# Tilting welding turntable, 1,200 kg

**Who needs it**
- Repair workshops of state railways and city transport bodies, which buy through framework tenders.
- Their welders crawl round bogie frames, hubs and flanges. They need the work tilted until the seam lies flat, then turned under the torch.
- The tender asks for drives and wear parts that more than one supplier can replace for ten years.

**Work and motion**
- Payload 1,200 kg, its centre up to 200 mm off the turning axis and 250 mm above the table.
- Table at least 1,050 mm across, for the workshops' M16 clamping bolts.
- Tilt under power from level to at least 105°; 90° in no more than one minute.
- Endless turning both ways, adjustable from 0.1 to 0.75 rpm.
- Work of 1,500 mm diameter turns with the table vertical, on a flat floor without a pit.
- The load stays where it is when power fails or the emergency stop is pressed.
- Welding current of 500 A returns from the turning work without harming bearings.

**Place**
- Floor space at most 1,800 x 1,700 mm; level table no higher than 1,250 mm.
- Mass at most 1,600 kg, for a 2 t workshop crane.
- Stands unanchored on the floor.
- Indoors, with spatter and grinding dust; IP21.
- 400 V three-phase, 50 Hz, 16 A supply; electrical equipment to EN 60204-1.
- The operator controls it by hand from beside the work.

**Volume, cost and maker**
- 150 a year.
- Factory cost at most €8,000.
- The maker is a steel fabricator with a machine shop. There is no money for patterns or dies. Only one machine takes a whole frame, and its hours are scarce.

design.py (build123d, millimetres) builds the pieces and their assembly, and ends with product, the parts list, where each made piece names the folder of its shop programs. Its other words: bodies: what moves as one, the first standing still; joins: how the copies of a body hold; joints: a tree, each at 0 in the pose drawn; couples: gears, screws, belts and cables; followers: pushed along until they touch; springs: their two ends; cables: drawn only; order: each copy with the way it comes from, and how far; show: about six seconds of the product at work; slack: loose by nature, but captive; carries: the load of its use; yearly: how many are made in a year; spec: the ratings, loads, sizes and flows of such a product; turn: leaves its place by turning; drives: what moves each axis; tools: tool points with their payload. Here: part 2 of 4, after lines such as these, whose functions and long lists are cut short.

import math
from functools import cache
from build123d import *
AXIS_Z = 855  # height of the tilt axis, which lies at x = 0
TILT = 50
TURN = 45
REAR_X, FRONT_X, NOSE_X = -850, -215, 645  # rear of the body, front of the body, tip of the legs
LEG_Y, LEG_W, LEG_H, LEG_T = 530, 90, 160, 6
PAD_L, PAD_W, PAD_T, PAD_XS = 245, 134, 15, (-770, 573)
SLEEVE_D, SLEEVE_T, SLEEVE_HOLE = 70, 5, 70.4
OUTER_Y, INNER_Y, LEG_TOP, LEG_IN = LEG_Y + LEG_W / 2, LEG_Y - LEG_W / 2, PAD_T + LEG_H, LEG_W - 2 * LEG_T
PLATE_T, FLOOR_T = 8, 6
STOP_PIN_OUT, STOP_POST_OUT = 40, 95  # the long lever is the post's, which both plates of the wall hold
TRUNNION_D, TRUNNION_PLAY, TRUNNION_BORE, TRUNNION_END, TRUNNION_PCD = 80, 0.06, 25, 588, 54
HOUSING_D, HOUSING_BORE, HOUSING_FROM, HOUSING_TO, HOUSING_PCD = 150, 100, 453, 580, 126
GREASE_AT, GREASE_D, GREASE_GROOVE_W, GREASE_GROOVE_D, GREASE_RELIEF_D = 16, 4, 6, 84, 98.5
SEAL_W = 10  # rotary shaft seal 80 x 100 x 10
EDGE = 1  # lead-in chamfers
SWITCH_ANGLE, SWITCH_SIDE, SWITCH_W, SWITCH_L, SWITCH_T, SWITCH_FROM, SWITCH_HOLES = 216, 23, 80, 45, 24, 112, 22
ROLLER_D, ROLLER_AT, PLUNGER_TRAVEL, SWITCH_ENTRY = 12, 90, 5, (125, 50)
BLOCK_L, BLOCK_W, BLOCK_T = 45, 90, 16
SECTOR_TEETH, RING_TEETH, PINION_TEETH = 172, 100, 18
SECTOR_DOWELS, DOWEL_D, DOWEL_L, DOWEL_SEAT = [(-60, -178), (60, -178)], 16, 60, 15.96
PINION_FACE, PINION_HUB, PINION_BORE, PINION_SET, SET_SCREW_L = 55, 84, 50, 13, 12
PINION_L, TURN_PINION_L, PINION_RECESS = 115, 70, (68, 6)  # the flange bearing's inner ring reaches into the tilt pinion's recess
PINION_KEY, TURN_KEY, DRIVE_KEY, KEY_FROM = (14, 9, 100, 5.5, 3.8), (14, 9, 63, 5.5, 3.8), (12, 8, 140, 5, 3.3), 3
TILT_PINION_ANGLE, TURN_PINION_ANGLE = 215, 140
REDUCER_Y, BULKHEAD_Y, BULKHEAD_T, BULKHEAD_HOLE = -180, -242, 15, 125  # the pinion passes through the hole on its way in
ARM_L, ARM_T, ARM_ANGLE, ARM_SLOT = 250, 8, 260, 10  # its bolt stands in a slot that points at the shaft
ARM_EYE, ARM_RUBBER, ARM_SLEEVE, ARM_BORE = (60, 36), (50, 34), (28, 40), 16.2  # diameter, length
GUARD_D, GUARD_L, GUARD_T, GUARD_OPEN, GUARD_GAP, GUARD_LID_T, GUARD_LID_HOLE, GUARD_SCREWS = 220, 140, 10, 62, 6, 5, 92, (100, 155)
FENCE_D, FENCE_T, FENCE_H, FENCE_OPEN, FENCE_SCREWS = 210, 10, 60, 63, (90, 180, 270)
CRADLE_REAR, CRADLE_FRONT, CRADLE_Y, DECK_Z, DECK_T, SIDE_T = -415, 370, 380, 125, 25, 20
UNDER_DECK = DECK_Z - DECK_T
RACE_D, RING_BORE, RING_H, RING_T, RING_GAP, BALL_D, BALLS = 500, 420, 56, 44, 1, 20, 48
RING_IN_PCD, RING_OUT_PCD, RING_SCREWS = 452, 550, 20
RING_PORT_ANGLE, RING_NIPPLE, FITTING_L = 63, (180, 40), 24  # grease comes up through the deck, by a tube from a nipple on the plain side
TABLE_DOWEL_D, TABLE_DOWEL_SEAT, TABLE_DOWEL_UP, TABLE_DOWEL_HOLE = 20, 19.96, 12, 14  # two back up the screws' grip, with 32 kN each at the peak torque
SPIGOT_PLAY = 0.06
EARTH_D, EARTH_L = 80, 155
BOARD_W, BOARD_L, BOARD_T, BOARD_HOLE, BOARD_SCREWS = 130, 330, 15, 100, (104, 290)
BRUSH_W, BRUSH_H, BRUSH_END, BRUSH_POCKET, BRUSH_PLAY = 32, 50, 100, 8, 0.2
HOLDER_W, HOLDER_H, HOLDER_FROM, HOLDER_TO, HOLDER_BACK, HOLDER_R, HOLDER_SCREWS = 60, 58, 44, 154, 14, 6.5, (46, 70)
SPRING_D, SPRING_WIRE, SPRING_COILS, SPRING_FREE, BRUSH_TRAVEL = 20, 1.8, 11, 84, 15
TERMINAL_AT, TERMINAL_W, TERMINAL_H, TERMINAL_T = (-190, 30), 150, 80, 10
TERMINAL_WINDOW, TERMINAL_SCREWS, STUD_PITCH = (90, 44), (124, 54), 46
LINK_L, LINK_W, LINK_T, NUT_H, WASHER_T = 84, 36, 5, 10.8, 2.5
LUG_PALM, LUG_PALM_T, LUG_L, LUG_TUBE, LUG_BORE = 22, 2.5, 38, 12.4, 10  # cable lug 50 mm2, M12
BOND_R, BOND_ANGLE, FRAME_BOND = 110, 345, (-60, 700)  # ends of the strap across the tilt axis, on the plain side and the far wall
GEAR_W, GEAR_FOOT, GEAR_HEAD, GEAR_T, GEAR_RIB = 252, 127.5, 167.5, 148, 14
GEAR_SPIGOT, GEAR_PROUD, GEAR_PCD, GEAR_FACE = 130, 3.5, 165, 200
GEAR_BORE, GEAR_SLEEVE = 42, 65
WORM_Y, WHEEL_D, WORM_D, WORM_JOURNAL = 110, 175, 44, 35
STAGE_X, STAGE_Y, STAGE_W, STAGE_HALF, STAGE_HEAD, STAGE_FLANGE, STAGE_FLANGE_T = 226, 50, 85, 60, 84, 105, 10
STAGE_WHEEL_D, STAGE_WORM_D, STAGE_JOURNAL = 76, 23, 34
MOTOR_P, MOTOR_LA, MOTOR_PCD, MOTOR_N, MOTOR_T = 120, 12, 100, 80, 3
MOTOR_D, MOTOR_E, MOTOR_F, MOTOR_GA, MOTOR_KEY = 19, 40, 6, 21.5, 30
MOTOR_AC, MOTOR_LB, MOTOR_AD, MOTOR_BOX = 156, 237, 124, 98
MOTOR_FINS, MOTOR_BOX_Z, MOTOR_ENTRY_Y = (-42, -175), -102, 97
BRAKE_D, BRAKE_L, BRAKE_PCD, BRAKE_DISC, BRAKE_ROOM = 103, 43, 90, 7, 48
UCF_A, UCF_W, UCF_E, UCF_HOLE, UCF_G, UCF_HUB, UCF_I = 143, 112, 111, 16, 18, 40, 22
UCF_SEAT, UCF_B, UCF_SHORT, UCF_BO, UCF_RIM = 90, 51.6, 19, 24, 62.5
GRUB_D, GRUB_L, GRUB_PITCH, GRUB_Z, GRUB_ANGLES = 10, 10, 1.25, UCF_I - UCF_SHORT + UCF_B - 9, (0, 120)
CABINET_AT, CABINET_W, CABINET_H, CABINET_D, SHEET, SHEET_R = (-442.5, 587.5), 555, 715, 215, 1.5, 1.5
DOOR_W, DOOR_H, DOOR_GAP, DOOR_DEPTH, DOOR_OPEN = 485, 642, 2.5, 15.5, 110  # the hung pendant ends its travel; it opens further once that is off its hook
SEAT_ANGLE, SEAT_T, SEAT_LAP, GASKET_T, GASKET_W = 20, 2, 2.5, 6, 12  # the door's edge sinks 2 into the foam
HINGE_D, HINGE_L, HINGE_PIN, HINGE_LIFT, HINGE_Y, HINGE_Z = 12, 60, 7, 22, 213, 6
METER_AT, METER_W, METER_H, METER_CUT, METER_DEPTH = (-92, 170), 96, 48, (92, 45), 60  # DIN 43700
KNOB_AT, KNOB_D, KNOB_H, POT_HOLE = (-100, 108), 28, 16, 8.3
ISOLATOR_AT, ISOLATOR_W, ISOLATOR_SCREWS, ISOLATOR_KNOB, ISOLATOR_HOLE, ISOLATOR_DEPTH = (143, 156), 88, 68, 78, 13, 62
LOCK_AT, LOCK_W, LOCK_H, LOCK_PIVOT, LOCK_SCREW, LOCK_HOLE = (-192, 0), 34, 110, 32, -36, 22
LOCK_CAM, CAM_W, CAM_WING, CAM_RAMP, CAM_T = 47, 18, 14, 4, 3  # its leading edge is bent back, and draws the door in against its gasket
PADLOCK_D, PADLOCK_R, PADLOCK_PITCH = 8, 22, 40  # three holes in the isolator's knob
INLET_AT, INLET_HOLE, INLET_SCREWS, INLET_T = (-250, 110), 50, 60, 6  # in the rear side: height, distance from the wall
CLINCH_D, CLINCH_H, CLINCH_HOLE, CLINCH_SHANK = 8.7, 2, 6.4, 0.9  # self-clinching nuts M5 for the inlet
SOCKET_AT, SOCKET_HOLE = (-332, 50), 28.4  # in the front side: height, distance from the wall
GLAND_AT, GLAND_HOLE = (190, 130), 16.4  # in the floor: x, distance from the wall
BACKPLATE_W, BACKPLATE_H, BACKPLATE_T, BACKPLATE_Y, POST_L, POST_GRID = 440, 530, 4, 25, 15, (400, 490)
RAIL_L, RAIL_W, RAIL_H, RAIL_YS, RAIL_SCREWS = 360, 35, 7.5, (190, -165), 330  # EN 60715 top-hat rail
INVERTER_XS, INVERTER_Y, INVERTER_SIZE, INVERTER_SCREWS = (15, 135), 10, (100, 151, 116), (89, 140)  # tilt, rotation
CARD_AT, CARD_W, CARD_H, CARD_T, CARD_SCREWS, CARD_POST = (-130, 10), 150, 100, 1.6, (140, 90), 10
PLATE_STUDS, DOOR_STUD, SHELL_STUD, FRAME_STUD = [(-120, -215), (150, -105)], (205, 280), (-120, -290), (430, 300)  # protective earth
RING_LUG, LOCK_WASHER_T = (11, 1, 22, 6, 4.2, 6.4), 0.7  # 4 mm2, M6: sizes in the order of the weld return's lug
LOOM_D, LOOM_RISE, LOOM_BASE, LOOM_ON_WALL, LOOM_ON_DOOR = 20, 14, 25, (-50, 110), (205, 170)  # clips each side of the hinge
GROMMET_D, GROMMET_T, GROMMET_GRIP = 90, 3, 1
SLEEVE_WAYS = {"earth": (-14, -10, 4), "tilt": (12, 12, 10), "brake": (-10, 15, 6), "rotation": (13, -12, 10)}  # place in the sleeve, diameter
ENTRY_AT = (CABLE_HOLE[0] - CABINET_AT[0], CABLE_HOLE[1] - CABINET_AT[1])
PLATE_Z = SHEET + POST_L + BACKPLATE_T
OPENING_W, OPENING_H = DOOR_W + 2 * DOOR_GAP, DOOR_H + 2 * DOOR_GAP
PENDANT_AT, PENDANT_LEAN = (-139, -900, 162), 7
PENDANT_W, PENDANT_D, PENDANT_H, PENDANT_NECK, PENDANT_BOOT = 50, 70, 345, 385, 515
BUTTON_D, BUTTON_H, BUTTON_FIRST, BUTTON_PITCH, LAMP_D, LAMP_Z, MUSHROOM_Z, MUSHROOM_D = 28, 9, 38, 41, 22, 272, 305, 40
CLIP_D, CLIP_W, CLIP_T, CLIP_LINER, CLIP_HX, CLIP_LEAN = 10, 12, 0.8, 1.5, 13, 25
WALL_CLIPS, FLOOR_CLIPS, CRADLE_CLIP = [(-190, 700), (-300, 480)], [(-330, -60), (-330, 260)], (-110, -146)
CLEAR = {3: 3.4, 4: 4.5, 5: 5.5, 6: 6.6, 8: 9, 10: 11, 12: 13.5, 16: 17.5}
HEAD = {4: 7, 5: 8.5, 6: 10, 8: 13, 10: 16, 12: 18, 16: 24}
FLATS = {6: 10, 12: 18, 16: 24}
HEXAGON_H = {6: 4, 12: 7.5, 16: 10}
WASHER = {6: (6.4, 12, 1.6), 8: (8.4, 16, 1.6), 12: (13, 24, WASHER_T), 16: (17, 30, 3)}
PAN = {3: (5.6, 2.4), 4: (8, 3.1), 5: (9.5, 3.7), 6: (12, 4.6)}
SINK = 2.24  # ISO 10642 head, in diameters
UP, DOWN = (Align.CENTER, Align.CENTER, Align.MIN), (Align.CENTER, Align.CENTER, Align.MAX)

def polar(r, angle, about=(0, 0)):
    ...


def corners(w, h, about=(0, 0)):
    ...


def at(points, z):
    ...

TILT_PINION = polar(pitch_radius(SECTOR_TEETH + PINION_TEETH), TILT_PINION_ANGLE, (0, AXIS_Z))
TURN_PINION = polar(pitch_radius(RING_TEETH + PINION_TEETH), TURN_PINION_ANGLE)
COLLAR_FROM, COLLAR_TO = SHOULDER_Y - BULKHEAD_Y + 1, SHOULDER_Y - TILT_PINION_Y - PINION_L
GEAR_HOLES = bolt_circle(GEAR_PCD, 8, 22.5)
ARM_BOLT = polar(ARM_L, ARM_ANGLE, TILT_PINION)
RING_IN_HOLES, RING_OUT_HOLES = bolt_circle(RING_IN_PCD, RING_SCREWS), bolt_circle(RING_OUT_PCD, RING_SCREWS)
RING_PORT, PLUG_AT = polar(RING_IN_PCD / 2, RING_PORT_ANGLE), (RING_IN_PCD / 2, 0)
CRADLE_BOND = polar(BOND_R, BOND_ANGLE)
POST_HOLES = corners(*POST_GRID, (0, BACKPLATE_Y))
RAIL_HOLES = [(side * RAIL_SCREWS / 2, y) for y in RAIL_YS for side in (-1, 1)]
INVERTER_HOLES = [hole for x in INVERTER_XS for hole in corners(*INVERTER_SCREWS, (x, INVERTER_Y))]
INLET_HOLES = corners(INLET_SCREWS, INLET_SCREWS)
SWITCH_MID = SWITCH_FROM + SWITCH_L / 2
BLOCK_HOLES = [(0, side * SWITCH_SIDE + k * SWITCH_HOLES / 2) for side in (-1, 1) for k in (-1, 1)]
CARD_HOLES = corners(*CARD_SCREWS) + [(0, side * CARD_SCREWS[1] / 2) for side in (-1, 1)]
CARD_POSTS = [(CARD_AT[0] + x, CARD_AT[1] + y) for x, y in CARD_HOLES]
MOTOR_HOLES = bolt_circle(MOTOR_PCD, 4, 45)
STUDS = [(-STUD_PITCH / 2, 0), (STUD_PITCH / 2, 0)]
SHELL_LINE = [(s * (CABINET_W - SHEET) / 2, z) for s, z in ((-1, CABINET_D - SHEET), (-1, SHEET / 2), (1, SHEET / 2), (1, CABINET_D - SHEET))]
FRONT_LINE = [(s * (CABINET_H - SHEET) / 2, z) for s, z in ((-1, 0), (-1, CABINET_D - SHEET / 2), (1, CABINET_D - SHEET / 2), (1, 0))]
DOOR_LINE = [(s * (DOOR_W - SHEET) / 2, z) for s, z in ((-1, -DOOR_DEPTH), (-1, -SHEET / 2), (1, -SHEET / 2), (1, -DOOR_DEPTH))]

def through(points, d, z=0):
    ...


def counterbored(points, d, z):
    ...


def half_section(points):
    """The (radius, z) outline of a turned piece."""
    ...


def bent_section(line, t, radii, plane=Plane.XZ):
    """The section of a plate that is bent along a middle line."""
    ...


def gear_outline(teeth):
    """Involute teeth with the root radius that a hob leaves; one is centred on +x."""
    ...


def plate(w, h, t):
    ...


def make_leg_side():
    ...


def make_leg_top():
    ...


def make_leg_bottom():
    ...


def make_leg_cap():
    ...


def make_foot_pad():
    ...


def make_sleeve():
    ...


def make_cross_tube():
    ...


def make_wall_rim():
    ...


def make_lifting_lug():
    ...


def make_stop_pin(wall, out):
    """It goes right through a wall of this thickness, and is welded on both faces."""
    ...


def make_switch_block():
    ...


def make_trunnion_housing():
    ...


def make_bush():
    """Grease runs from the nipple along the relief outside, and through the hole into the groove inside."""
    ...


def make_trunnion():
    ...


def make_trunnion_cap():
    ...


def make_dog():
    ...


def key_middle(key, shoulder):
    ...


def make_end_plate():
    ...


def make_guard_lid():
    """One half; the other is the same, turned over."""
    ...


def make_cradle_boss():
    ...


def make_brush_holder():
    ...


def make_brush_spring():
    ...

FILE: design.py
def make_terminal_board():
    with BuildPart() as board:
        Box(TERMINAL_W, TERMINAL_H, TERMINAL_T, align=UP)
        through(corners(*TERMINAL_SCREWS), CLEAR[6])
        through(STUDS, CLEAR[12])
    return board.part


def make_earth_link():
    with BuildPart() as link:
        with BuildSketch():
            RectangleRounded(LINK_L, LINK_W, LINK_T)
        extrude(amount=LINK_T)
        through(STUDS, CLEAR[12])
    return link.part


# ======== Cabinet
def make_cabinet_shell():
    with BuildPart() as shell:
        extrude(bent_section(SHELL_LINE, SHEET, [SHEET_R] * 2), amount=CABINET_H / 2 - SHEET, both=True)
        fillet(shell.edges().filter_by(Axis.X).group_by(Axis.Z)[-1], SHEET_R)
        through(POST_HOLES, CLEAR[6])
        through([ENTRY_AT], SLEEVE_D - SLEEVE_T)
        with Locations(Location((CABINET_W / 2, *SOCKET_AT), (0, 90, 0))):
            Cylinder(SOCKET_HOLE / 2, SHEET, align=DOWN, mode=Mode.SUBTRACT)
        with Locations(Location((-CABINET_W / 2, *INLET_AT), (0, -90, 0))):
            Cylinder(INLET_HOLE / 2, SHEET, align=DOWN, mode=Mode.SUBTRACT)
            with Locations(*INLET_HOLES):
                Cylinder(CLINCH_HOLE / 2, SHEET, align=DOWN, mode=Mode.SUBTRACT)
    return shell.part


def make_cabinet_front():
    with BuildPart() as front:
        extrude(bent_section(FRONT_LINE, SHEET, [SHEET_R] * 2, Plane.YZ), amount=CABINET_W / 2, both=True)
        with BuildSketch(Plane.XY.offset(CABINET_D)):
            RectangleRounded(OPENING_W, OPENING_H, SHEET)
        extrude(amount=-SHEET, mode=Mode.SUBTRACT)
        with Locations(Location((GLAND_AT[0], -CABINET_H / 2, GLAND_AT[1]), (90, 0, 0))):
            Cylinder(GLAND_HOLE / 2, SHEET, align=DOWN, mode=Mode.SUBTRACT)
    return front.part


def make_door_seat(opening):
    """An angle behind one edge of the opening, mitred; it runs along x and its free leg points to +y."""
    half = opening / 2 + SEAT_LAP
    with BuildPart() as seat:
        with BuildSketch(Plane.YZ):
            Polygon((0, 0), (SEAT_ANGLE, 0), (SEAT_ANGLE, SEAT_T), (SEAT_T, SEAT_T), (SEAT_T, SEAT_ANGLE), (0, SEAT_ANGLE), align=None)
        extrude(amount=half, both=True)
        with BuildSketch():
            Polygon((-half, 0), (half, 0), (half - SEAT_ANGLE, SEAT_ANGLE), (SEAT_ANGLE - half, SEAT_ANGLE), align=None)
        extrude(amount=SEAT_ANGLE, mode=Mode.INTERSECT)
    return seat.part


def make_door_gasket():
    with BuildPart() as gasket:
        with BuildSketch():
            RectangleRounded(OPENING_W, OPENING_H, 2)
            RectangleRounded(OPENING_W - 2 * GASKET_W, OPENING_H - 2 * GASKET_W, 2, mode=Mode.SUBTRACT)
        extrude(amount=GASKET_T)
    return gasket.part


def make_grommet():
    with BuildPart() as grommet:
        Cylinder(GROMMET_D / 2, GROMMET_T, align=UP)
        for x, y, d in SLEEVE_WAYS.values():
            through([(x, y)], d - GROMMET_GRIP)
    return grommet.part


def make_door():
    with BuildPart() as door:
        extrude(bent_section(DOOR_LINE, SHEET, [SHEET_R] * 2), amount=DOOR_H / 2, both=True)
        with Locations(METER_AT):
            Box(*METER_CUT, SHEET, align=DOWN, mode=Mode.SUBTRACT)
        through([KNOB_AT], POT_HOLE)
        through([ISOLATOR_AT], ISOLATOR_HOLE)
        through(corners(ISOLATOR_SCREWS, ISOLATOR_SCREWS, ISOLATOR_AT), CLEAR[4])
        through([(LOCK_AT[0], LOCK_AT[1] + LOCK_PIVOT)], LOCK_HOLE)
        through([(LOCK_AT[0], LOCK_AT[1] + LOCK_SCREW)], CLEAR[4])
    return door.part


def make_door_edge():
    """It closes the door's top or bottom, so that the rim runs unbroken round the gasket."""
    with BuildPart() as edge:
        with BuildSketch() as strip:
            Rectangle(DOOR_W - 2 * SHEET, DOOR_DEPTH - SHEET, align=(Align.CENTER, Align.MAX))
            fillet(strip.vertices().group_by(Axis.Y)[-1], SHEET_R)
        extrude(amount=SHEET)
    return edge.part


def make_backplate():
    with BuildPart() as back:
        with BuildSketch():
            with Locations((0, BACKPLATE_Y)):
                RectangleRounded(BACKPLATE_W, BACKPLATE_H, 5)
        extrude(amount=BACKPLATE_T)
        through(POST_HOLES, CLEAR[6])
        through(RAIL_HOLES + INVERTER_HOLES, 4)
        through(CARD_POSTS, 3)
    return back.part


def make_relay_card():
    with BuildPart() as card:
        Box(CARD_W, CARD_H, CARD_T, align=UP)
        through(CARD_HOLES, 3.2)
    return card.part


# ======== Bought: drives and bearings
def make_reducer_case():
    mid = -GEAR_T / 2
    worm_axis, motor_axis = Location((0, WORM_Y, mid), (0, 90, 0)), Pos(STAGE_X, WORM_Y + STAGE_Y, mid)
    with BuildPart() as case:
        with BuildSketch(Plane.XY.offset(mid)):
            with Locations((0, (GEAR_HEAD - GEAR_FOOT) / 2)):
                RectangleRounded(GEAR_W, GEAR_HEAD + GEAR_FOOT, 20)
        extrude(amount=GEAR_T / 2 - GEAR_RIB, both=True)
        with Locations(*[(0, y, mid + k * GEAR_RIB) for y in (-GEAR_FOOT, GEAR_HEAD) for k in range(-3, 4)]):
            Box(GEAR_W, 16, GEAR_RIB / 2, mode=Mode.SUBTRACT)  # cooling ribs
        Cylinder(GEAR_FACE / 2, GEAR_T, align=DOWN)
        Cylinder((GEAR_SPIGOT - SPIGOT_PLAY) / 2, GEAR_PROUD - 0.5, align=UP)
        chamfer(case.edges().group_by(Axis.Z)[-1], EDGE)
        with Locations(worm_axis):
            Cylinder(42, STAGE_X, align=UP)
        with Locations((STAGE_X, WORM_Y + (STAGE_HEAD - STAGE_HALF) / 2, mid)):
            Box(STAGE_W, STAGE_HEAD + STAGE_HALF, 2 * STAGE_HALF)
        with Locations(motor_axis):
            Cylinder(32, STAGE_FLANGE, align=DOWN)
            with Locations((0, 0, -STAGE_FLANGE)):
                Cylinder(MOTOR_P / 2, STAGE_FLANGE_T, align=UP)
                Cylinder(MOTOR_N / 2 + 0.02, MOTOR_T + 1, align=UP, mode=Mode.SUBTRACT)
                with Locations(*MOTOR_HOLES):
                    Cylinder(CLEAR[6] / 2, STAGE_FLANGE_T, align=UP, mode=Mode.SUBTRACT)
                Cylinder(STAGE_JOURNAL / 2 + 0.05, STAGE_FLANGE + STAGE_HALF - 6, align=UP, mode=Mode.SUBTRACT)
                with Locations((0, 0, STAGE_FLANGE / 4)):
                    Cylinder(STAGE_JOURNAL / 2 + 6.05, 12.2, mode=Mode.SUBTRACT)  # seat of the input's bearing
        with Locations((-GEAR_W / 4, GEAR_HEAD - 30, -GEAR_T + GEAR_RIB), (GEAR_W / 3, 30 - GEAR_FOOT, -GEAR_T + GEAR_RIB)):
            Cylinder(10, 8, align=DOWN)  # oil plugs
        with Locations((0, 0, mid)):  # rooms of the wheels and worms
            Cylinder(WHEEL_D / 2 + 8, 70, mode=Mode.SUBTRACT)
            Hole(GEAR_SLEEVE / 2 + 0.05)
        with Locations(worm_axis):
            Cylinder(WORM_D / 2 + 6, 150, mode=Mode.SUBTRACT)
            with Locations((0, 0, 10 - GEAR_W / 2)):
                Cylinder(WORM_JOURNAL / 2 + 0.05, GEAR_W / 2 + STAGE_X + 25, align=UP, mode=Mode.SUBTRACT)
            with Locations((0, 0, STAGE_X)):
                Cylinder(STAGE_WHEEL_D / 2 + 5, 36, mode=Mode.SUBTRACT)
        with Locations(*GEAR_HOLES):
            Cylinder(5, 18, align=DOWN, mode=Mode.SUBTRACT)
    return case.part


def make_reducer_output():
    """The worm wheel on its hollow shaft."""
    with BuildPart() as output:
        with Locations((0, 0, -GEAR_T / 2)):
            Cylinder(GEAR_SLEEVE / 2, GEAR_T + 2 * GEAR_PROUD)
            Cylinder(WHEEL_D / 2, 40)
            Cylinder(GEAR_SLEEVE / 2 + 10, 69.8)
            Hole(GEAR_BORE / 2)
            Box(GEAR_BORE / 2 + DRIVE_KEY[4], DRIVE_KEY[0], 2 * GEAR_T, align=(Align.MIN, Align.CENTER, Align.CENTER), mode=Mode.SUBTRACT)
    return output.part


def make_reducer_worm():
    """The main worm along z, with the first stage's wheel."""
    with BuildPart() as worm:
        with Locations((0, 0, 10.1 - GEAR_W / 2)):
            Cylinder(WORM_JOURNAL / 2, GEAR_W / 2 + STAGE_X + 24.8, align=UP)
        Cylinder(WORM_D / 2, 110)
        with Locations((0, 0, STAGE_X)):
            Cylinder(STAGE_WHEEL_D / 2, 22)
    return worm.part


def make_reducer_input():
    """The first stage's worm, bored for the motor's shaft; z = 0 is the motor's flange."""
    end = STAGE_FLANGE + STAGE_HALF - 6.1
    with BuildPart() as worm:
        revolve(half_section([(MOTOR_D / 2 + 0.01, MOTOR_T + 1), (STAGE_JOURNAL / 2, MOTOR_T + 1), (STAGE_JOURNAL / 2, STAGE_FLANGE - 45),
            (STAGE_WORM_D / 2, STAGE_FLANGE - 45), (STAGE_WORM_D / 2, end - 12),
                              (STAGE_JOURNAL / 2, end - 12), (STAGE_JOURNAL / 2, end), (0, end), (0, MOTOR_E + 2), (MOTOR_D / 2 + 0.01, MOTOR_E + 2)]))
        with Locations((0, 0, STAGE_FLANGE / 4)):
            Cylinder(STAGE_JOURNAL / 2 + 6, 12)  # its bearing
            Cylinder(MOTOR_D / 2 + 0.01, 12, mode=Mode.SUBTRACT)
        Box(MOTOR_F, MOTOR_GA - MOTOR_D / 2 + 0.3, MOTOR_E, align=(Align.CENTER, Align.MIN, Align.MIN), mode=Mode.SUBTRACT)
    return worm.part


def make_torque_arm():
    """It lies on the reducer's face, round its spigot, and points along x."""
    with BuildPart() as arm:
        with BuildSketch():
            Circle(GEAR_FACE / 2)
            Polygon(polar(GEAR_FACE / 2, -70), (ARM_L, -ARM_EYE[0] / 3), (ARM_L, ARM_EYE[0] / 3), polar(GEAR_FACE / 2, 70), align=None)
        extrude(amount=ARM_T)
        with Locations((ARM_L, 0, ARM_T / 2)):
            Cylinder(ARM_EYE[0] / 2, ARM_EYE[1])
            Hole(ARM_RUBBER[0] / 2)
        Hole(GEAR_SPIGOT / 2)
        through(GEAR_HOLES, CLEAR[10])
    return arm.part


def make_arm_bush(size, bore):
    """The rubber in the torque arm's eye, or the sleeve in the rubber."""
    with BuildPart() as bush:
        Cylinder(size[0] / 2, size[1])
        Hole(bore / 2)
    return bush.part


def make_motor_housing():
    front, back = MOTOR_FINS
    with BuildPart() as housing:
        with BuildSketch(Plane.XY.offset(front)):
            Circle(MOTOR_AC * 0.44)
            with PolarLocations(MOTOR_AC * 0.45, 36):
                Rectangle(MOTOR_AC * 0.1, MOTOR_AC * 0.018)
            Circle(MOTOR_AC / 2, mode=Mode.INTERSECT)
        extrude(amount=back - front)
        with Locations((0, 0, front)):
            Cylinder(MOTOR_AC * 0.48, MOTOR_AC * 0.12, align=DOWN)  # front shield
            Cylinder(MOTOR_P / 2, -front, align=UP)
        Cylinder(MOTOR_N / 2, MOTOR_T, align=UP)
        chamfer(housing.edges().group_by(Axis.Z)[-1], EDGE / 2)
        with Locations(*MOTOR_HOLES):
            Cylinder(3, MOTOR_LA, align=DOWN, mode=Mode.SUBTRACT)
        with Locations((0, MOTOR_AD - 1, MOTOR_BOX_Z)):
            Box(MOTOR_BOX, MOTOR_AD - MOTOR_AC * 0.4, MOTOR_BOX, align=(Align.CENTER, Align.MAX, Align.CENTER))  # terminal box
        with Locations((0, MOTOR_AD - 4, MOTOR_BOX_Z)):
            Box(MOTOR_BOX + 4, 8, MOTOR_BOX + 4)  # its lid
        with Locations(*[Location((MOTOR_BOX / 2, MOTOR_ENTRY_Y, MOTOR_BOX_Z + k * 22), (0, 90, 0)) for k in (-1, 1)]):
            Cylinder(11, 16, align=UP)  # cable glands
            Cylinder(5.5, 16, align=UP, mode=Mode.SUBTRACT)
        Hole(MOTOR_D / 2 + 0.05)
    return housing.part


def make_motor_cowl():
    length = MOTOR_LB + BRAKE_ROOM
    with BuildPart() as cowl:
        with Locations((0, 0, -length)):
            Cylinder(MOTOR_AC / 2, length + MOTOR_FINS[1], align=UP)
        fillet(cowl.edges().group_by(Axis.Z)[0], MOTOR_AC * 0.05)
        with Locations((0, 0, 3 - length)):
            Cylinder(MOTOR_AC * 0.47, MOTOR_AC, align=UP, mode=Mode.SUBTRACT)
        with BuildSketch(Plane.XY.offset(-length)):
            for k in (0.36, 0.3, 0.24, 0.18, 0.12):
                Circle(MOTOR_AC * (k + 0.018))
                Circle(MOTOR_AC * (k - 0.018), mode=Mode.SUBTRACT)
            with PolarLocations(0, 3):
                Rectangle(MOTOR_AC, MOTOR_AC * 0.04, mode=Mode.SUBTRACT)  # spokes
        extrude(amount=4, mode=Mode.SUBTRACT)  # air grille
    return cowl.part


def make_motor_shaft():
    length = MOTOR_LB + BRAKE_ROOM
    with BuildPart() as shaft:
        with Locations((0, 0, MOTOR_E)):
            Cylinder(MOTOR_D / 2, MOTOR_E + length - 0.1 * MOTOR_AC, align=DOWN)
        chamfer(shaft.edges().group_by(Axis.Z)[-1], EDGE)
        with Locations((0, MOTOR_GA - MOTOR_D / 2, MOTOR_E / 2)):
            Box(MOTOR_F, MOTOR_D / 2, MOTOR_KEY, align=(Align.CENTER, Align.MAX, Align.CENTER))  # key
        with Locations((0, 0, 0.2 * MOTOR_AC - length)):
            Cylinder(MOTOR_AC * 0.1, MOTOR_AC * 0.16)  # fan
            with PolarLocations(MOTOR_AC * 0.22, 7):
                Box(MOTOR_AC * 0.28, 3, MOTOR_AC * 0.16)
    return shaft.part


def make_brake_body():
    """Coil and armature of the spring brake, on three sleeves behind the motor's rear shield."""
    with BuildPart() as brake:
        with Locations((0, 0, -BRAKE_DISC - 0.1)):
            Cylinder(BRAKE_D / 2, BRAKE_L - BRAKE_DISC, align=DOWN)
        with PolarLocations(BRAKE_PCD / 2, 3):
            Cylinder(4.5, BRAKE_L + 4, align=DOWN)
        Hole(15.5)
    return brake.part


def make_brake_disc():
    with BuildPart() as disc:
        with Locations((0, 0, -0.05)):
            Cylinder(BRAKE_PCD / 2 - 5.5, BRAKE_DISC, align=DOWN)
            Cylinder(15, 20, align=DOWN)
        Hole(MOTOR_D / 2)
    return disc.part


def make_ucf_housing():
    with BuildPart() as housing:
        with BuildSketch():
            RectangleRounded(UCF_A, UCF_A, (UCF_A - UCF_E) / 2)
        extrude(amount=UCF_G)
        with Locations((0, 0, UCF_G)):
            Cone(UCF_W / 2 - 0.5, 0.46 * UCF_W, UCF_HUB - UCF_G, align=UP)
        with Locations(Location((0, 0, (UCF_G + UCF_HUB) / 2 + 1), (90, 0, 0))):  # the grease nipple
            Cylinder(3.5, UCF_W / 2 + 4, align=UP)
            Cylinder(2.2, UCF_W / 2 + 8, align=UP)
        with Locations((0, 0, UCF_I)):
            Sphere(UCF_SEAT / 2 + 0.05, mode=Mode.SUBTRACT)  # the insert swivels in this seat
        Cylinder(0.3 * UCF_A, 0.7 * UCF_G, mode=Mode.SUBTRACT)
        through(corners(UCF_E, UCF_E), UCF_HOLE)
    return housing.part


def make_ucf_outer_ring():
    with BuildPart() as ring:
        with Locations((0, 0, UCF_I)):
            Sphere(UCF_SEAT / 2)
            Cylinder(UCF_SEAT, UCF_BO, mode=Mode.INTERSECT)
        Hole(UCF_RIM / 2 + 0.05)
        with Locations((0, 0, UCF_I - UCF_BO / 2), (0, 0, UCF_I + UCF_BO / 2)):
            Cylinder(0.2 * UCF_RIM + 0.3 * UCF_SEAT, 2.4, mode=Mode.SUBTRACT)  # the seals lie a little deep
    return ring.part


def make_ucf_inner_ring():
    with BuildPart() as ring:
        with Locations((0, 0, UCF_I - UCF_SHORT)):
            Cylinder(UCF_RIM / 2, UCF_B, align=UP)
        chamfer(ring.edges().filter_by(GeomType.CIRCLE), 0.6)
        Hole(PINION_BORE / 2)
        with Locations(*[Rot(0, 0, a) * Location((0, 0, GRUB_Z), (0, 90, 0)) for a in GRUB_ANGLES]):
            Cylinder(GRUB_D / 2, UCF_RIM, align=UP, mode=Mode.SUBTRACT)
    return ring.part


def make_fixed_ring():
    with BuildPart() as ring:
        Cylinder((RACE_D - RING_GAP) / 2, RING_T, align=UP)
        Hole(RING_BORE / 2)
        chamfer(ring.edges().filter_by(GeomType.CIRCLE), EDGE / 2)
        with Locations((0, 0, RING_H / 2)):
            Torus(RACE_D / 2, BALL_D / 2, mode=Mode.SUBTRACT)
        counterbored(RING_IN_HOLES, 12, RING_T)
        with Locations(RING_PORT):  # the grease's way: up from the seat, and out into the raceway
            Cylinder(GREASE_D / 2, RING_H / 2 + GREASE_D, align=UP, mode=Mode.SUBTRACT)
            with Locations(Rot(0, 0, RING_PORT_ANGLE) * Location((0, 0, RING_H / 2), (0, 90, 0))):
                Cylinder(GREASE_D / 2 - 0.5, (RACE_D - RING_IN_PCD) / 2, align=UP, mode=Mode.SUBTRACT)
    return ring.part


def make_geared_ring():
    with BuildPart() as ring:
        extrude(Plane.XY.offset(RING_H) * gear_outline(RING_TEETH), amount=RING_T, dir=(0, 0, -1))
        Hole((RACE_D + RING_GAP) / 2)
        chamfer(ring.edges(Select.LAST).filter_by(GeomType.CIRCLE), EDGE / 2)
        with Locations((0, 0, RING_H / 2)):
            Torus(RACE_D / 2, BALL_D / 2, mode=Mode.SUBTRACT)
        with Locations(*at(RING_OUT_HOLES, RING_H)):
            Cylinder(6, 22, align=DOWN, mode=Mode.SUBTRACT)
    return ring.part


def make_ring_balls():
    with BuildPart() as balls:
        Cylinder(RACE_D / 2 + 2, 3)  # the spacers between them
        Hole(RACE_D / 2 - 2)
        with PolarLocations(RACE_D / 2, BALLS):
            Sphere(BALL_D / 2 - 0.05)
    return balls.part


def make_seal():
    r, h = TRUNNION_D / 2, (HOUSING_BORE - TRUNNION_D) / 2
    outline = [(0.93, 0), (1, 0.1), (1, 0.9), (0.93, 1), (0.76, 1), (0.72, 0.28), (0.3, 0.28), (0.25, 0.42), (0.4, 0.66), (0.3, 0.95), (0.23, 0.95), (0, 0.72),
        (0.2, 0.28), (0.22, 0)]
    with BuildPart() as seal:
        revolve(half_section([(r + a * h, b * SEAL_W) for a, b in outline]))
    return seal.part


def make_grease_nipple():
    with BuildPart() as nipple:
        revolve(half_section([(0, -5.5), (3, -5.5), (3, 3), (2.45, 4.4), (2.45, 5.8), (3.25, 6.8), (3.25, 7.9), (1.6, 10.5), (0, 10.5)]))
        with BuildSketch():
            RegularPolygon(3.5, 6, major_radius=False)
        extrude(amount=3)
    return nipple.part


def make_tube_fitting():
    with BuildPart() as fitting:
        with BuildSketch():
            RegularPolygon(5, 6, major_radius=False)
        extrude(amount=FITTING_L)
        with Locations((0, 0, 5)):
            Cylinder(6, 6, align=UP, mode=Mode.SUBTRACT)
            Cylinder(4, 6, align=UP)  # the neck that the union nut screws on
        shank(6, 6)
        Hole(1.25)
        with Locations((0, 0, FITTING_L)):
            Cylinder(GREASE_D / 2 + 0.05, 12, align=DOWN, mode=Mode.SUBTRACT)
    return fitting.part


def make_key(key):
    with BuildPart() as piece:
        with BuildSketch():
            SlotOverall(key[2], key[0])
        extrude(amount=key[1])
        chamfer(piece.edges().group_by(Axis.Z)[0] + piece.edges().group_by(Axis.Z)[-1], 0.5)
    return piece.part


# ======== Bought: electrics
def make_brush():
    with BuildPart() as brush:
        Box(BRUSH_W, BRUSH_END, BRUSH_H, align=(Align.CENTER, Align.MIN, Align.CENTER))
        Hole(EARTH_D / 2)
        with Locations(Location((0, BRUSH_END, 0), (-90, 0, 0))):
            Cylinder(SPRING_D / 2 + 0.5, BRUSH_POCKET, align=DOWN, mode=Mode.SUBTRACT)
    return brush.part


def make_cable_lug(palm, t, length, tube, bore, hole):
    with BuildPart() as lug:
        with BuildSketch():
            Circle(palm / 2)
            Rectangle(length / 2, tube, align=(Align.MIN, Align.CENTER))
        extrude(amount=t)
        Hole(hole / 2)
        with Locations(Location((length, 0, tube / 2 + 0.1), (0, 90, 0))):
            Cylinder(tube / 2, length * 0.6, align=DOWN)
            Cylinder(bore / 2, length * 0.45, align=DOWN, mode=Mode.SUBTRACT)
    return lug.part


def make_loom_clip():
    """The loom runs along y."""
    with BuildPart() as clip:
        with BuildSketch(Plane.XZ):
            with Locations((0, LOOM_RISE)):
                Circle(LOOM_D / 2 + 2)
                Rectangle(LOOM_D / 2, LOOM_RISE, align=(Align.CENTER, Align.MAX))
                Circle(LOOM_D / 2, mode=Mode.SUBTRACT)
        extrude(amount=4, both=True)
        Box(LOOM_BASE, LOOM_BASE, 2, align=UP)
    return clip.part


def make_cable_bush():
    with BuildPart() as bush:
        r = TRUNNION_BORE / 2 + 0.04
        revolve(half_section([(9.5, -14), (r - EDGE, -14), (r, -12), (r, 0), (15, 0), (15, 2), (11, 2), (9.5, 0)]))
    return bush.part


def make_weld_stud():
    with BuildPart() as stud:
        Cylinder(3.75, 1, align=UP)
        Cylinder(3, 13, align=UP)
    return stud.part


def make_limit_switch():
    """Two switches in one case; x points away from the cam disc, from its axis."""
    with BuildPart() as switch:
        with Locations((SWITCH_MID, 0, 0)):
            Box(SWITCH_L, SWITCH_W, SWITCH_T, align=UP)
        fillet(switch.edges().filter_by(Axis.Z), 3)
        with Locations(*[Location((SWITCH_FROM, side * SWITCH_SIDE, SWITCH_T / 2), (0, -90, 0)) for side in (-1, 1)]):
            Cylinder(9, 9, align=UP)
            with Locations((0, 0, -12)):
                Cylinder(5.05, 21, align=UP, mode=Mode.SUBTRACT)
        with Locations(Location((*SWITCH_ENTRY, SWITCH_T / 2), (-90, 0, 0))):  # cable gland
            Cylinder(8, 10, align=DOWN)
            Cylinder(4.2, 10, align=DOWN, mode=Mode.SUBTRACT)
        through([(SWITCH_MID + x, y) for x, y in BLOCK_HOLES], CLEAR[4])
    return switch.part


def make_switch_plunger():
    with BuildPart() as plunger:
        with Locations(Location((ROLLER_AT + ROLLER_D / 2 + 1, 0, SWITCH_T / 2), (0, 90, 0))):
            Cylinder(5, 22, align=UP)
        with Locations((ROLLER_AT, 0, SWITCH_T / 2)):
            Cylinder(ROLLER_D / 2, 5)
            Box(ROLLER_D, 5, 8, align=(Align.MIN, Align.CENTER, Align.CENTER))
    return plunger.part


def make_din_rail():
    w = RAIL_W / 2
    half = [(13.5, 0), (13.5, RAIL_H - 1), (w, RAIL_H - 1), (w, RAIL_H), (12.5, RAIL_H), (12.5, 1)]
    with BuildPart() as rail:
        with BuildSketch(Plane.YZ):
            Polygon(*half, *[(-y, z) for y, z in half[::-1]], align=None)
        extrude(amount=RAIL_L / 2, both=True)
        through([(side * RAIL_SCREWS / 2, 0) for side in (-1, 1)], CLEAR[4])
    return rail.part


def make_rail_device(width, height, shoulder, depth, nose, poles, lever=False):
    """Switchgear that clips on the rail, whose top is z = 0, with screw terminals in both shoulders."""
    with BuildPart() as device:
        with Locations((0, 0, -3.5)):
            Box(width, height, shoulder + 3.5, align=UP)
        Box(width, nose, depth, align=UP)
        Box(width, RAIL_W + 0.1, 1.05, align=DOWN, mode=Mode.SUBTRACT)
        Box(width, RAIL_W - 1.2, 3.5, align=DOWN, mode=Mode.SUBTRACT)
        with Locations((0, 0, shoulder)):
            with GridLocations(width / poles, (height + nose) / 2, poles, 2):
                Cylinder(min(3, 0.35 * width / poles), 5, align=DOWN, mode=Mode.SUBTRACT)
        with Locations((0, 0, depth)):
            Box(width * (0.85 if lever else 0.3), 8, 8 if lever else 2, align=UP)
    return device.part


def make_inverter():
    w, h, depth = INVERTER_SIZE
    with BuildPart() as inverter:
        Box(w, h, 3, align=UP)
        Box(w, h - 22, depth, align=UP)
        with Locations((0, 0, 20)):
            with GridLocations(9, 1, 10, 1):
                Box(5, h - 22, 28, mode=Mode.SUBTRACT)  # heat sink
        with Locations((0, 22, depth)):
            Box(56, 64, 6, align=UP)  # keypad
            with Locations((0, 18, 6)):
                Box(42, 14, 1, align=DOWN, mode=Mode.SUBTRACT)
        through(corners(*INVERTER_SCREWS), CLEAR[4])
    return inverter.part


def make_meter():
    with BuildPart() as meter:
        Box(METER_W, METER_H, 5, align=UP)
        Box(METER_CUT[0] - 0.4, METER_CUT[1] - 0.4, METER_DEPTH, align=DOWN)
        with Locations((0, 0, -SHEET - 0.05)):
            Box(METER_CUT[0] + 1.2, 14, 6, align=DOWN)  # spring catches
        with Locations((0, 0, 5)):
            Box(METER_W - 18, METER_H - 16, 1, align=DOWN, mode=Mode.SUBTRACT)
        with Locations((0, 0, 4)):
            Box(METER_W - 14, METER_H - 12, 1, align=DOWN, mode=Mode.SUBTRACT)
    return meter.part


def make_meter_window():
    return plate(METER_W - 14, METER_H - 12, 1)


def make_potentiometer():
    with BuildPart() as pot:
        Cylinder(12, 10, align=DOWN)
        Cylinder(4, 8, align=UP)
        with Locations((0, -11, -3.5)):
            with GridLocations(7.5, 1, 3, 1):
                Box(2.2, 22, 0.5)
        Cylinder(3.05, 8, align=UP, mode=Mode.SUBTRACT)
    return pot.part


def make_speed_knob():
    """The knob, on the potentiometer's shaft."""
    with BuildPart() as knob:
        revolve(half_section([(0, 0.1), (3, 0.1), (3, 9), (7.5, 9), (7.5, 5), (KNOB_D / 2, 5), (KNOB_D / 2, 8), (KNOB_D / 2 - 4, 9), (KNOB_D / 2 - 5, 5 + KNOB_H),
            (0, 5 + KNOB_H)]))
        with Locations((0, 5, 5 + KNOB_H)):
            Box(1, 7, 0.5, align=DOWN, mode=Mode.SUBTRACT)
    return knob.part


def make_isolator_plate():
    with BuildPart() as front:
        with BuildSketch():
            RectangleRounded(ISOLATOR_W, ISOLATOR_W, 5)
        extrude(amount=10)
        Hole(5.05)
        with Locations(*at(corners(ISOLATOR_SCREWS, ISOLATOR_SCREWS), 10)):
            CounterBoreHole(CLEAR[4] / 2, 4.5, 4)
    return front.part


def make_isolator_body():
    with BuildPart() as body:
        Box(ISOLATOR_SCREWS + 12, ISOLATOR_SCREWS + 12, 10, align=DOWN)
        Box(64, 64, ISOLATOR_DEPTH, align=DOWN)
        fillet(body.edges().filter_by(Axis.Z), 5)
        Cylinder(5.05, 20, align=DOWN, mode=Mode.SUBTRACT)
        through(corners(ISOLATOR_SCREWS, ISOLATOR_SCREWS), 4)
    return body.part

def make_isolator_knob():
    with BuildPart() as knob:
        with Locations((0, 0, 10.1)):
            Cylinder(ISOLATOR_KNOB / 2, 22, align=UP)
        fillet(knob.edges().group_by(Axis.Z)[-1], 4)
        with BuildSketch(Plane.XY.offset(32.1)):
            Circle(ISOLATOR_KNOB / 2 - 7)
            Rectangle(ISOLATOR_KNOB, 14, mode=Mode.SUBTRACT)  # the grip
        extrude(amount=-10, mode=Mode.SUBTRACT)
        with Locations(*[(*polar(PADLOCK_R, 90 + k * PADLOCK_PITCH), 0) for k in (-1, 0, 1)]):
            Hole(PADLOCK_D / 2)
        Cylinder(5, 40)
    return knob.part


def make_lock_body():
    """z = 0 is the door's face, at the handle's pivot."""
    with BuildPart() as body:
        with BuildSketch():
            with Locations((0, -LOCK_PIVOT)):
                RectangleRounded(LOCK_W, LOCK_H, 4)
        extrude(amount=8)
        Cylinder(LOCK_HOLE / 2 - 0.2, SHEET + SEAT_ANGLE - 0.1, align=DOWN)
        Hole(5.05)
        with Locations((0, LOCK_SCREW - LOCK_PIVOT)):
            Cylinder(2, 7, align=UP, mode=Mode.SUBTRACT)
    return body.part


def make_lock_handle():
    with BuildPart() as handle:
        with BuildSketch(Plane.XY.offset(8.1)):
            with Locations((0, -LOCK_PIVOT)):
                RectangleRounded(LOCK_W - 16, LOCK_H - 20, 4)
        extrude(amount=5)
        with Locations((0, 0, 9)):
            Cylinder(5, 9 + SHEET + SEAT_ANGLE + 3, align=DOWN)
        with Locations((0, -2 * LOCK_PIVOT, 13.1)):
            Cylinder(6, 1, align=DOWN, mode=Mode.SUBTRACT)  # key barrel
    return handle.part


def make_lock_cam():
    half = CAM_W / 2
    face = [(-half, 0), (half, 0), (half + CAM_WING, -CAM_RAMP)]
    with BuildPart() as cam:
        with BuildSketch(Plane.YZ.offset(half)):
            Polygon(*face, *[(y, z - CAM_T) for y, z in face[::-1]], align=None)
        extrude(amount=LOCK_CAM + half, dir=(-1, 0, 0))
        fillet(cam.edges().filter_by(Axis.Z).filter_by(lambda e: abs(e.center().Y - half) > 1), 5)
        Hole(5)
    return cam.part


def make_hinge_half(pin):
    """Half of a weld-on bullet hinge along z; the lower half has the pin."""
    with BuildPart() as half:
        Cylinder(HINGE_D / 2, HINGE_L / 2, align=DOWN if pin else UP)
        fillet(half.edges().group_by(Axis.Z)[0 if pin else -1], HINGE_D / 3)
        with BuildSketch():  # the lip that is welded
            side = 1 if pin else -1
            Polygon(*[(side * x, y) for x, y in ((0, 0), (HINGE_D / 2, 0), (HINGE_D * 0.7, HINGE_Z), (HINGE_D / 4, HINGE_Z))][::side], align=None)
        extrude(amount=-side * (HINGE_L / 2 - HINGE_D / 3))
        if pin:
            Cylinder(HINGE_PIN / 2, HINGE_LIFT, align=UP)
        else:
            Cylinder(HINGE_PIN / 2 + 0.1, HINGE_LIFT + 1, align=UP, mode=Mode.SUBTRACT)
    return half.part


def make_socket():
    with BuildPart() as socket:
        revolve(half_section([(0, -14), (14, -14), (14, 0), (19, 0), (19, 3), (14, 3), (14, 16), (11, 16), (11, 4), (0, 4)]))
    return socket.part


def make_plug():
    with BuildPart() as plug:
        revolve(half_section([(0, 4), (11, 4), (11, 16), (14, 16), (14, 6), (21, 6), (21, 30), (16, 32), (15, 62), (11, 72), (10, 90), (6.2, 90), (6.2, 75),
            (0, 75)]))
        with Locations((0, 0, 66)):
            Box(12, 40, 8)  # cable clamp
    return plug.part


def make_gland():
    with BuildPart() as gland:
        revolve(half_section([(4.2, -8), (8, -8), (8, 0), (7.6, 0), (7.6, 5.5), (10.6, 5.5), (10.6, 19), (7.6, 25), (4.2, 25)]))
        with BuildSketch():
            RegularPolygon(9.5, 6, major_radius=False)
            Circle(4.2, mode=Mode.SUBTRACT)
        extrude(amount=3.5)
    return gland.part


def make_inlet():
    with BuildPart() as inlet:
        with BuildSketch():
            RectangleRounded(INLET_SCREWS + 15, INLET_SCREWS + 15, 7)
        extrude(amount=INLET_T)
        Cylinder(31, 55, align=UP)
        Cylinder(INLET_HOLE / 2 - 1, 30, align=DOWN)
        with Locations((0, 0, 15)):
            Cylinder(28, 40, align=UP, mode=Mode.SUBTRACT)
            with PolarLocations(13.25, 5, -90):
                Cylinder(2.5, 36, align=UP)
        through(INLET_HOLES, CLEAR[5])
    return inlet.part


def make_p_clip():
    """Its screw stands at the origin; the cable runs along y."""
    r = CLIP_D / 2 + CLIP_LINER + CLIP_T
    with BuildPart() as clip:
        with BuildSketch(Plane.XZ):
            with Locations((-CLIP_HX, r)):
                Circle(r)
            with Locations((-CLIP_HX, 0)):
                Rectangle(CLIP_HX + CLIP_W / 2, 2 * CLIP_T, align=(Align.MIN, Align.MIN))
            with Locations((-CLIP_HX, r)):
                Circle(CLIP_D / 2 + 0.1, mode=Mode.SUBTRACT)
        extrude(amount=CLIP_W / 2, both=True)
        Hole(2.65)
    return clip.part


def make_pendant_case():
    with BuildPart() as case:
        with BuildSketch():
            RectangleRounded(PENDANT_W, PENDANT_D, 8)
        extrude(amount=PENDANT_H)
        fillet(case.edges().group_by(Axis.Z)[0], 6)
        with BuildSketch(Plane.XY.offset(PENDANT_H)):
            RectangleRounded(PENDANT_W, PENDANT_D, 8)
        with BuildSketch(Plane.XY.offset(PENDANT_NECK)):
            RectangleRounded(36, 36, 12)
        loft()
        with Locations(*[Location((side * (PENDANT_W / 2 - 3), 0, z), (90, 0, 0)) for side in (-1, 1) for z in (20, 120, 220, 320)]):
            Cylinder(6, PENDANT_D - 24)  # bosses of the screws that close it
        with Locations((0, 0, PENDANT_NECK)):
            Cylinder(6.2, 20, align=DOWN, mode=Mode.SUBTRACT)
    return case.part


def make_pendant_boot():
    with BuildPart() as boot:
        with Locations((0, 0, PENDANT_NECK)):
            Cone(15, 10, PENDANT_BOOT - PENDANT_NECK, align=UP)
        Hole(6.2)
    return boot.part


def make_button(d, h):
    with BuildPart() as button:
        Cylinder(d / 2, h, align=UP)
        fillet(button.edges().group_by(Axis.Z)[-1], h / 3)
    return button.part


def make_mushroom():
    with BuildPart() as button:
        Cylinder(11, 10, align=UP)
        with Locations((0, 0, 10)):
            Cylinder(MUSHROOM_D / 2, 14, align=UP)
        fillet(button.edges().group_by(Axis.Z)[-1], 8)
    return button.part


# ======== Bought: fasteners
def shank(d, length):
    Cylinder(d / 2, length, align=DOWN)


def socket(d, z):
    with BuildSketch(Plane.XY.offset(z)) as key:
        RegularPolygon(0.41 * d, 6, major_radius=False)
    extrude(key.sketch, amount=-0.55 * d, mode=Mode.SUBTRACT)


def make_cap_screw(d, length, low_head=0):
    with BuildPart() as screw:
        Cylinder(HEAD[d] / 2, low_head or d, align=UP)
        chamfer(screw.edges().group_by(Axis.Z)[-1], d / 10)
        shank(d, length)
        socket(0.9 * d, low_head) if low_head else socket(d, d)
    return screw.part


def make_sunk_screw(d, length):
    with BuildPart() as screw:
        Cone(d / 2, SINK * d / 2, (SINK - 1) * d / 2, align=DOWN)
        shank(d, length)
        socket(0.75 * d, 0)
    return screw.part


def make_pan_screw(d, length):
    head, height = PAN[d]
    with BuildPart() as screw:
        Cylinder(head / 2, height, align=UP)
        fillet(screw.edges().group_by(Axis.Z)[-1], height / 2)
        shank(d, length)
        with Locations((0, 0, height)):
            with PolarLocations(0, 2, angular_range=180):
                Box(d, d / 5, height / 2, align=DOWN, mode=Mode.SUBTRACT)
    return screw.part


def make_hexagon(flats, height, bore=0, d=0, length=0):
    """A nut if it has a bore; a bolt or standoff if it has a shank."""
    with BuildPart() as piece:
        with BuildSketch():
            RegularPolygon(flats / 2, 6, major_radius=False)
        extrude(amount=height)
        if bore:
            with Locations((0, 0, height)):
                Cylinder(bore / 2, height - (3 if length else 0), align=DOWN, mode=Mode.SUBTRACT)
        if length:
            shank(d, length)
    return piece.part


def make_bolt(d, length):
    return make_hexagon(FLATS[d], HEXAGON_H[d], 0, d, length)


def make_washer(bore, d, t):
    with BuildPart() as washer:
        Cylinder(d / 2, t, align=UP)
        Hole(bore / 2)
    return washer.part


def make_set_screw(d, length):
    with BuildPart() as screw:
        shank(d, length)
        socket(0.6 * d, 0)
    return screw.part


def make_dowel(d):
    with BuildPart() as dowel:
        Cylinder(d / 2, DOWEL_L, align=UP)
        chamfer(dowel.edges().filter_by(GeomType.CIRCLE), d / 10)
    return dowel.part


def make_clinch_nut():
    with BuildPart() as nut:
        Cylinder(CLINCH_D / 2, CLINCH_H, align=UP)
        shank(CLINCH_HOLE, CLINCH_SHANK)
        Hole(2.5)
    return nut.part


# ======== Where things stand
NEAR, FAR = -1, 1
SIDES = (NEAR, FAR)
TO_NEAR, TO_FRONT, TO_FAR, TO_REAR = [Rot(0, 0, a) * Rot(90, 0, 0) for a in (0, 90, 180, 270)]  # z points that way, y stays up
FLIP = Rot(180, 0, 0)


def upright(y):
    return Pos(0, y, 0) * TO_NEAR


def outward(side, station):
    return Pos(0, side * station, 0) * (TO_NEAR if side == NEAR else TO_FAR)


def on(frame, points, z=0):
    return [frame * Pos(x, y, z) for x, y in points]


def meshed(line, wheel, teeth):
    """Angle of a pinion that lies along line from a wheel, whose first tooth stands at the angle wheel."""
    return line + 180 + ((line - wheel) * teeth / 360 % 1 - 0.5) * 360 / PINION_TEETH


WORLD, AXIS = Pos(), Pos(0, 0, AXIS_Z)
CRADLE = AXIS * Rot(0, TILT, 0)
TABLE = CRADLE * Rot(0, 0, TURN)
LEGS = [Pos(0, side * LEG_Y, 0) for side in SIDES]
REAR = Pos(REAR_X, 0, 0) * TO_REAR
BLOCKS = [AXIS * outward(side, OUTER_Y) * Rot(0, 0, angle) for side, angle in zip(SIDES, (SWITCH_ANGLE, 180 - SWITCH_ANGLE))]
SWITCH, POINTER = BLOCKS[0] * Pos(0, 0, BLOCK_T), BLOCKS[1] * Pos(SWITCH_MID, 0, BLOCK_T)
HOUSINGS = [AXIS * outward(side, HOUSING_FROM) for side in SIDES]
CAPS = [AXIS * outward(side, HOUSING_TO) for side in SIDES]
DISC, DIAL = [CRADLE * outward(side, TRUNNION_END) for side in SIDES]
SECTOR = CRADLE * upright(-CRADLE_Y)
UCFS = [upright(y) * Pos(*TILT_PINION) * FLIP for y in (-INNER_Y, BULKHEAD_Y)]
UCF_TOPS = [place for ucf in UCFS for place in on(ucf, corners(UCF_E, UCF_E), UCF_G)]
UCF_BACKS = [place * FLIP for place in on(UCFS[1], corners(UCF_E, UCF_E), -BULKHEAD_T)]
GUARD = UCFS[0] * Rot(0, 0, 180 - TILT_PINION_ANGLE)
LIDS = [GUARD * Pos(0, 0, GUARD_L), GUARD * Pos(0, 0, GUARD_L + GUARD_LID_T) * FLIP]

TILT_UNIT = upright(REDUCER_Y) * Pos(*TILT_PINION) * Rot(0, 0, TILT_PINION_ANGLE - 90)
ARM = upright(REDUCER_Y) * Pos(*TILT_PINION) * Rot(0, 0, ARM_ANGLE)
EYE, ANCHOR = ARM * Pos(ARM_L, 0, ARM_T / 2), upright(BULKHEAD_Y) * Pos(*ARM_BOLT)
FENCE_TOP = CRADLE * Pos(*TURN_PINION, DECK_Z + FENCE_H) * Rot(0, 0, TURN_PINION_ANGLE + 180)
TURN_UNIT = CRADLE * Pos(*TURN_PINION, UNDER_DECK) * Rot(0, 0, -90)
TILT_OUTPUT = upright(REDUCER_Y) * Pos(*TILT_PINION) * Rot(0, 0, meshed(TILT_PINION_ANGLE, -TILT, SECTOR_TEETH))
TURN_OUTPUT = CRADLE * Pos(*TURN_PINION, UNDER_DECK) * Rot(0, 0, meshed(TURN_PINION_ANGLE, TURN, RING_TEETH))
WORM = Pos(0, WORM_Y, -GEAR_T / 2) * Rot(0, 90, 0)
MOTOR = Pos(STAGE_X, WORM_Y + STAGE_Y, -GEAR_T / 2 - STAGE_FLANGE) * Rot(0, 0, 180)
TILT_MOTOR, TURN_MOTOR = TILT_UNIT * MOTOR, TURN_UNIT * MOTOR
BRAKES = [motor * Pos(0, 0, MOTOR_FINS[1]) for motor in (TILT_MOTOR, TURN_MOTOR)]
SHAFTS = [output * Pos(0, 0, GEAR_PROUD) for output in (TILT_OUTPUT, TURN_OUTPUT)]
PINIONS = [shaft * Pos(0, 0, z) * FLIP for shaft, z in zip(SHAFTS, (COLLAR_TO + PINION_L, TURN_PINION_L))]
PINION_KEYS = [shaft * Pos(PINION_BORE / 2 - key[3], 0, key_middle(key, z)) * Rot(0, 90, 0) for shaft, key, z in zip(SHAFTS, (PINION_KEY, TURN_KEY), (COLLAR_TO, 0))]
END_PLATES = [output * Pos(0, 0, -GEAR_T - GEAR_PROUD) * FLIP for output in (TILT_OUTPUT, TURN_OUTPUT)] + [PINIONS[1] * FLIP]

FITTINGS = [CRADLE * Pos(*RING_PORT, UNDER_DECK) * FLIP, CRADLE * upright(CRADLE_Y - SIDE_T) * Pos(*RING_NIPPLE)]
NIPPLES = [place * Pos(0, HOUSING_D / 2, GREASE_AT) * Rot(-90, 0, 0) for place in HOUSINGS] + [FITTINGS[1] * Pos(0, 0, -SIDE_T) * FLIP]

BOND_LUGS = [CRADLE * upright(CRADLE_Y) * Pos(*CRADLE_BOND) * Rot(0, 0, BOND_ANGLE) * FLIP, upright(INNER_Y) * Pos(*FRAME_BOND) * Rot(0, 0, -90)]
BRUSH_BOARD = CRADLE * Pos(0, 0, UNDER_DECK - BOARD_T)
HOLDERS = [BRUSH_BOARD * Rot(0, 0, a) for a in (180, 0)]
BRUSHES = [holder * Pos(0, 0, -(BRUSH_H + BRUSH_PLAY) / 2) for holder in HOLDERS]
BRUSH_TERMINALS = [brush * Pos(0, HOLDER_TO, 0) * Rot(-90, 0, 0) for brush in BRUSHES]
BRUSH_LUGS = [place * Rot(0, 0, a) for place, a in zip(BRUSH_TERMINALS, (180, 0))]
PIGTAIL_LUGS = [place * Pos(0, 0, LUG_PALM_T) * Rot(0, 0, 90) for place in BRUSH_TERMINALS]
TERMINAL = CRADLE * Pos(CRADLE_FRONT, *TERMINAL_AT) * TO_FRONT
STUD_LUGS = [place * FLIP * Rot(0, 0, 90) for place in on(TERMINAL, STUDS, -WASHER_T - NUT_H)]

CABINET = upright(-OUTER_Y) * Pos(*CABINET_AT)
BACKPLATE = CABINET * Pos(0, 0, PLATE_Z)
UPPER_RAIL, LOWER_RAIL = [BACKPLATE * Pos(0, y, RAIL_H) for y in RAIL_YS]
CARD = BACKPLATE * Pos(*CARD_AT, CARD_POST)
DOOR = CABINET * Pos(0, 0, CABINET_D)
SEATS = DOOR * Pos(0, 0, -SHEET - SEAT_ANGLE)
HINGES = [DOOR * Pos(DOOR_W / 2, side * HINGE_Y, HINGE_Z) * Rot(-90, 0, 0) for side in SIDES]
LOCK = DOOR * Pos(LOCK_AT[0], LOCK_AT[1] + LOCK_PIVOT)
METER, POT, ISOLATOR = DOOR * Pos(*METER_AT), DOOR * Pos(*KNOB_AT, -SHEET), DOOR * Pos(*ISOLATOR_AT)
SOCKET = CABINET * Pos(CABINET_W / 2, *SOCKET_AT) * Rot(0, 90, 0)
GLAND = CABINET * Pos(GLAND_AT[0], -CABINET_H / 2, GLAND_AT[1]) * Rot(90, 0, 0)
EARTHS = [  # where the lock washers lie, on the studs' flanges
    place * Pos(0, 0, 1) for place in (*on(BACKPLATE, PLATE_STUDS), DOOR * Pos(*DOOR_STUD, -SHEET) * FLIP * Rot(0, 0, 90),
                                       CABINET * Pos(*SHELL_STUD, SHEET), REAR * Pos(*FRAME_STUD, -PLATE_T) * FLIP * Rot(0, 0, 90))]
LOOM_CLIPS = [CABINET * Pos(CABINET_W / 2 - SHEET, *LOOM_ON_WALL) * Rot(0, -90, 0), DOOR * Pos(*LOOM_ON_DOOR, -SHEET) * FLIP]
INLET = CABINET * Pos(-CABINET_W / 2, *INLET_AT) * Rot(0, -90, 0)
PENDANT = Pos(*PENDANT_AT) * Rot(0, PENDANT_LEAN, 0)
KEYS = PENDANT * upright(-PENDANT_D / 2)
CLIPS = on(Pos(0, 0, LEG_TOP + FLOOR_T), FLOOR_CLIPS) + [Pos(x, OUTER_Y, z) * TO_FAR * Rot(0, 0, CLIP_LEAN) for x, z in WALL_CLIPS[::-1]]
CLIPS.append(CRADLE * upright(CRADLE_Y - SIDE_T) * Pos(*CRADLE_CLIP) * Rot(0, 0, 90))

if __name__ == "__main__":
    leg_side, leg_top, leg_bottom, leg_cap = make_leg_side(), make_leg_top(), make_leg_bottom(), make_leg_cap()
    foot_pad, sleeve, cross_tube = make_foot_pad(), make_sleeve(), make_cross_tube()
    wall_rim, lifting_lug, stop_pin, switch_block = make_wall_rim(), make_lifting_lug(), make_stop_pin(SIDE_T, STOP_PIN_OUT), make_switch_block()
    housing, bush, seal, nipple, trunnion, trunnion_cap = make_trunnion_housing(), make_bush(), make_seal(), make_grease_nipple(), make_trunnion(), make_trunnion_cap()
    boss, dog, plunger, end_plate, fitting = make_cradle_boss(), make_dog(), make_switch_plunger(), make_end_plate(), make_tube_fitting()
    ucf_housing, ucf_outer_ring, ucf_inner_ring, grub = make_ucf_housing(), make_ucf_outer_ring(), make_ucf_inner_ring(), make_set_screw(GRUB_D, GRUB_L)
    reducer_case, reducer_output, reducer_worm, reducer_input = make_reducer_case(), make_reducer_output(), make_reducer_worm(), make_reducer_input()
    motor_housing, motor_cowl, motor_shaft, brake_body, brake_disc = make_motor_housing(), make_motor_cowl(), make_motor_shaft(), make_brake_body(), make_brake_disc()
    drive_key, dowel, table_dowel = make_key(DRIVE_KEY), make_dowel(DOWEL_D), make_dowel(TABLE_DOWEL_D)
    holder, brush, brush_spring, cable_lug, p_clip, din_rail = make_brush_holder(), make_brush(), make_brush_spring(), make_cable_lug(LUG_PALM, LUG_PALM_T, LUG_L,
        LUG_TUBE, LUG_BORE, 13), make_p_clip(), make_din_rail()
    ring_lug, lock_washer, loom_clip = make_cable_lug(*RING_LUG), make_washer(6.4, 11, LOCK_WASHER_T), make_loom_clip()
    short_seat, long_seat, hinge_pin, hinge_cup = make_door_seat(OPENING_W), make_door_seat(OPENING_H), make_hinge_half(True), make_hinge_half(False)
    guard_lid, door_edge, weld_stud, earth_nut = make_guard_lid(), make_door_edge(), make_weld_stud(), make_hexagon(FLATS[6], 5.2, 6)
    inverter, clinch_nut, white_button = make_inverter(), make_clinch_nut(), make_button(BUTTON_D, BUTTON_H)
    cabinet_post, card_post = make_hexagon(10, POST_L, 6, 6, 10), make_hexagon(5.5, CARD_POST, 3, 3, 6)
    stud_nut, washer = make_hexagon(FLATS[12], NUT_H, 12), {d: make_washer(*sizes) for d, sizes in WASHER.items()}
    cap_screw, sunk_screw, pan_screw, bolt = [cache(maker) for maker in (make_cap_screw, make_sunk_screw, make_pan_screw, make_bolt)]

    assembly = Compound(children=[
        # Frame
        *[place * upright(y) * leg_side for place in LEGS for y in (-LEG_IN / 2, LEG_W / 2)],  # Leg side
        *[place * leg_top for place in LEGS],  # Leg top
        *[place * Pos((REAR_X + NOSE_X - LEG_T) / 2, 0, PAD_T) * leg_bottom for place in LEGS],  # Leg bottom
        *[place * Pos(REAR_X, 0, PAD_T + LEG_H / 2) * TO_FRONT * leg_cap for place in LEGS],  # Leg cap
        *[Pos(x, side * LEG_Y, 0) * foot_pad for side in SIDES for x in PAD_XS],  # Foot pad
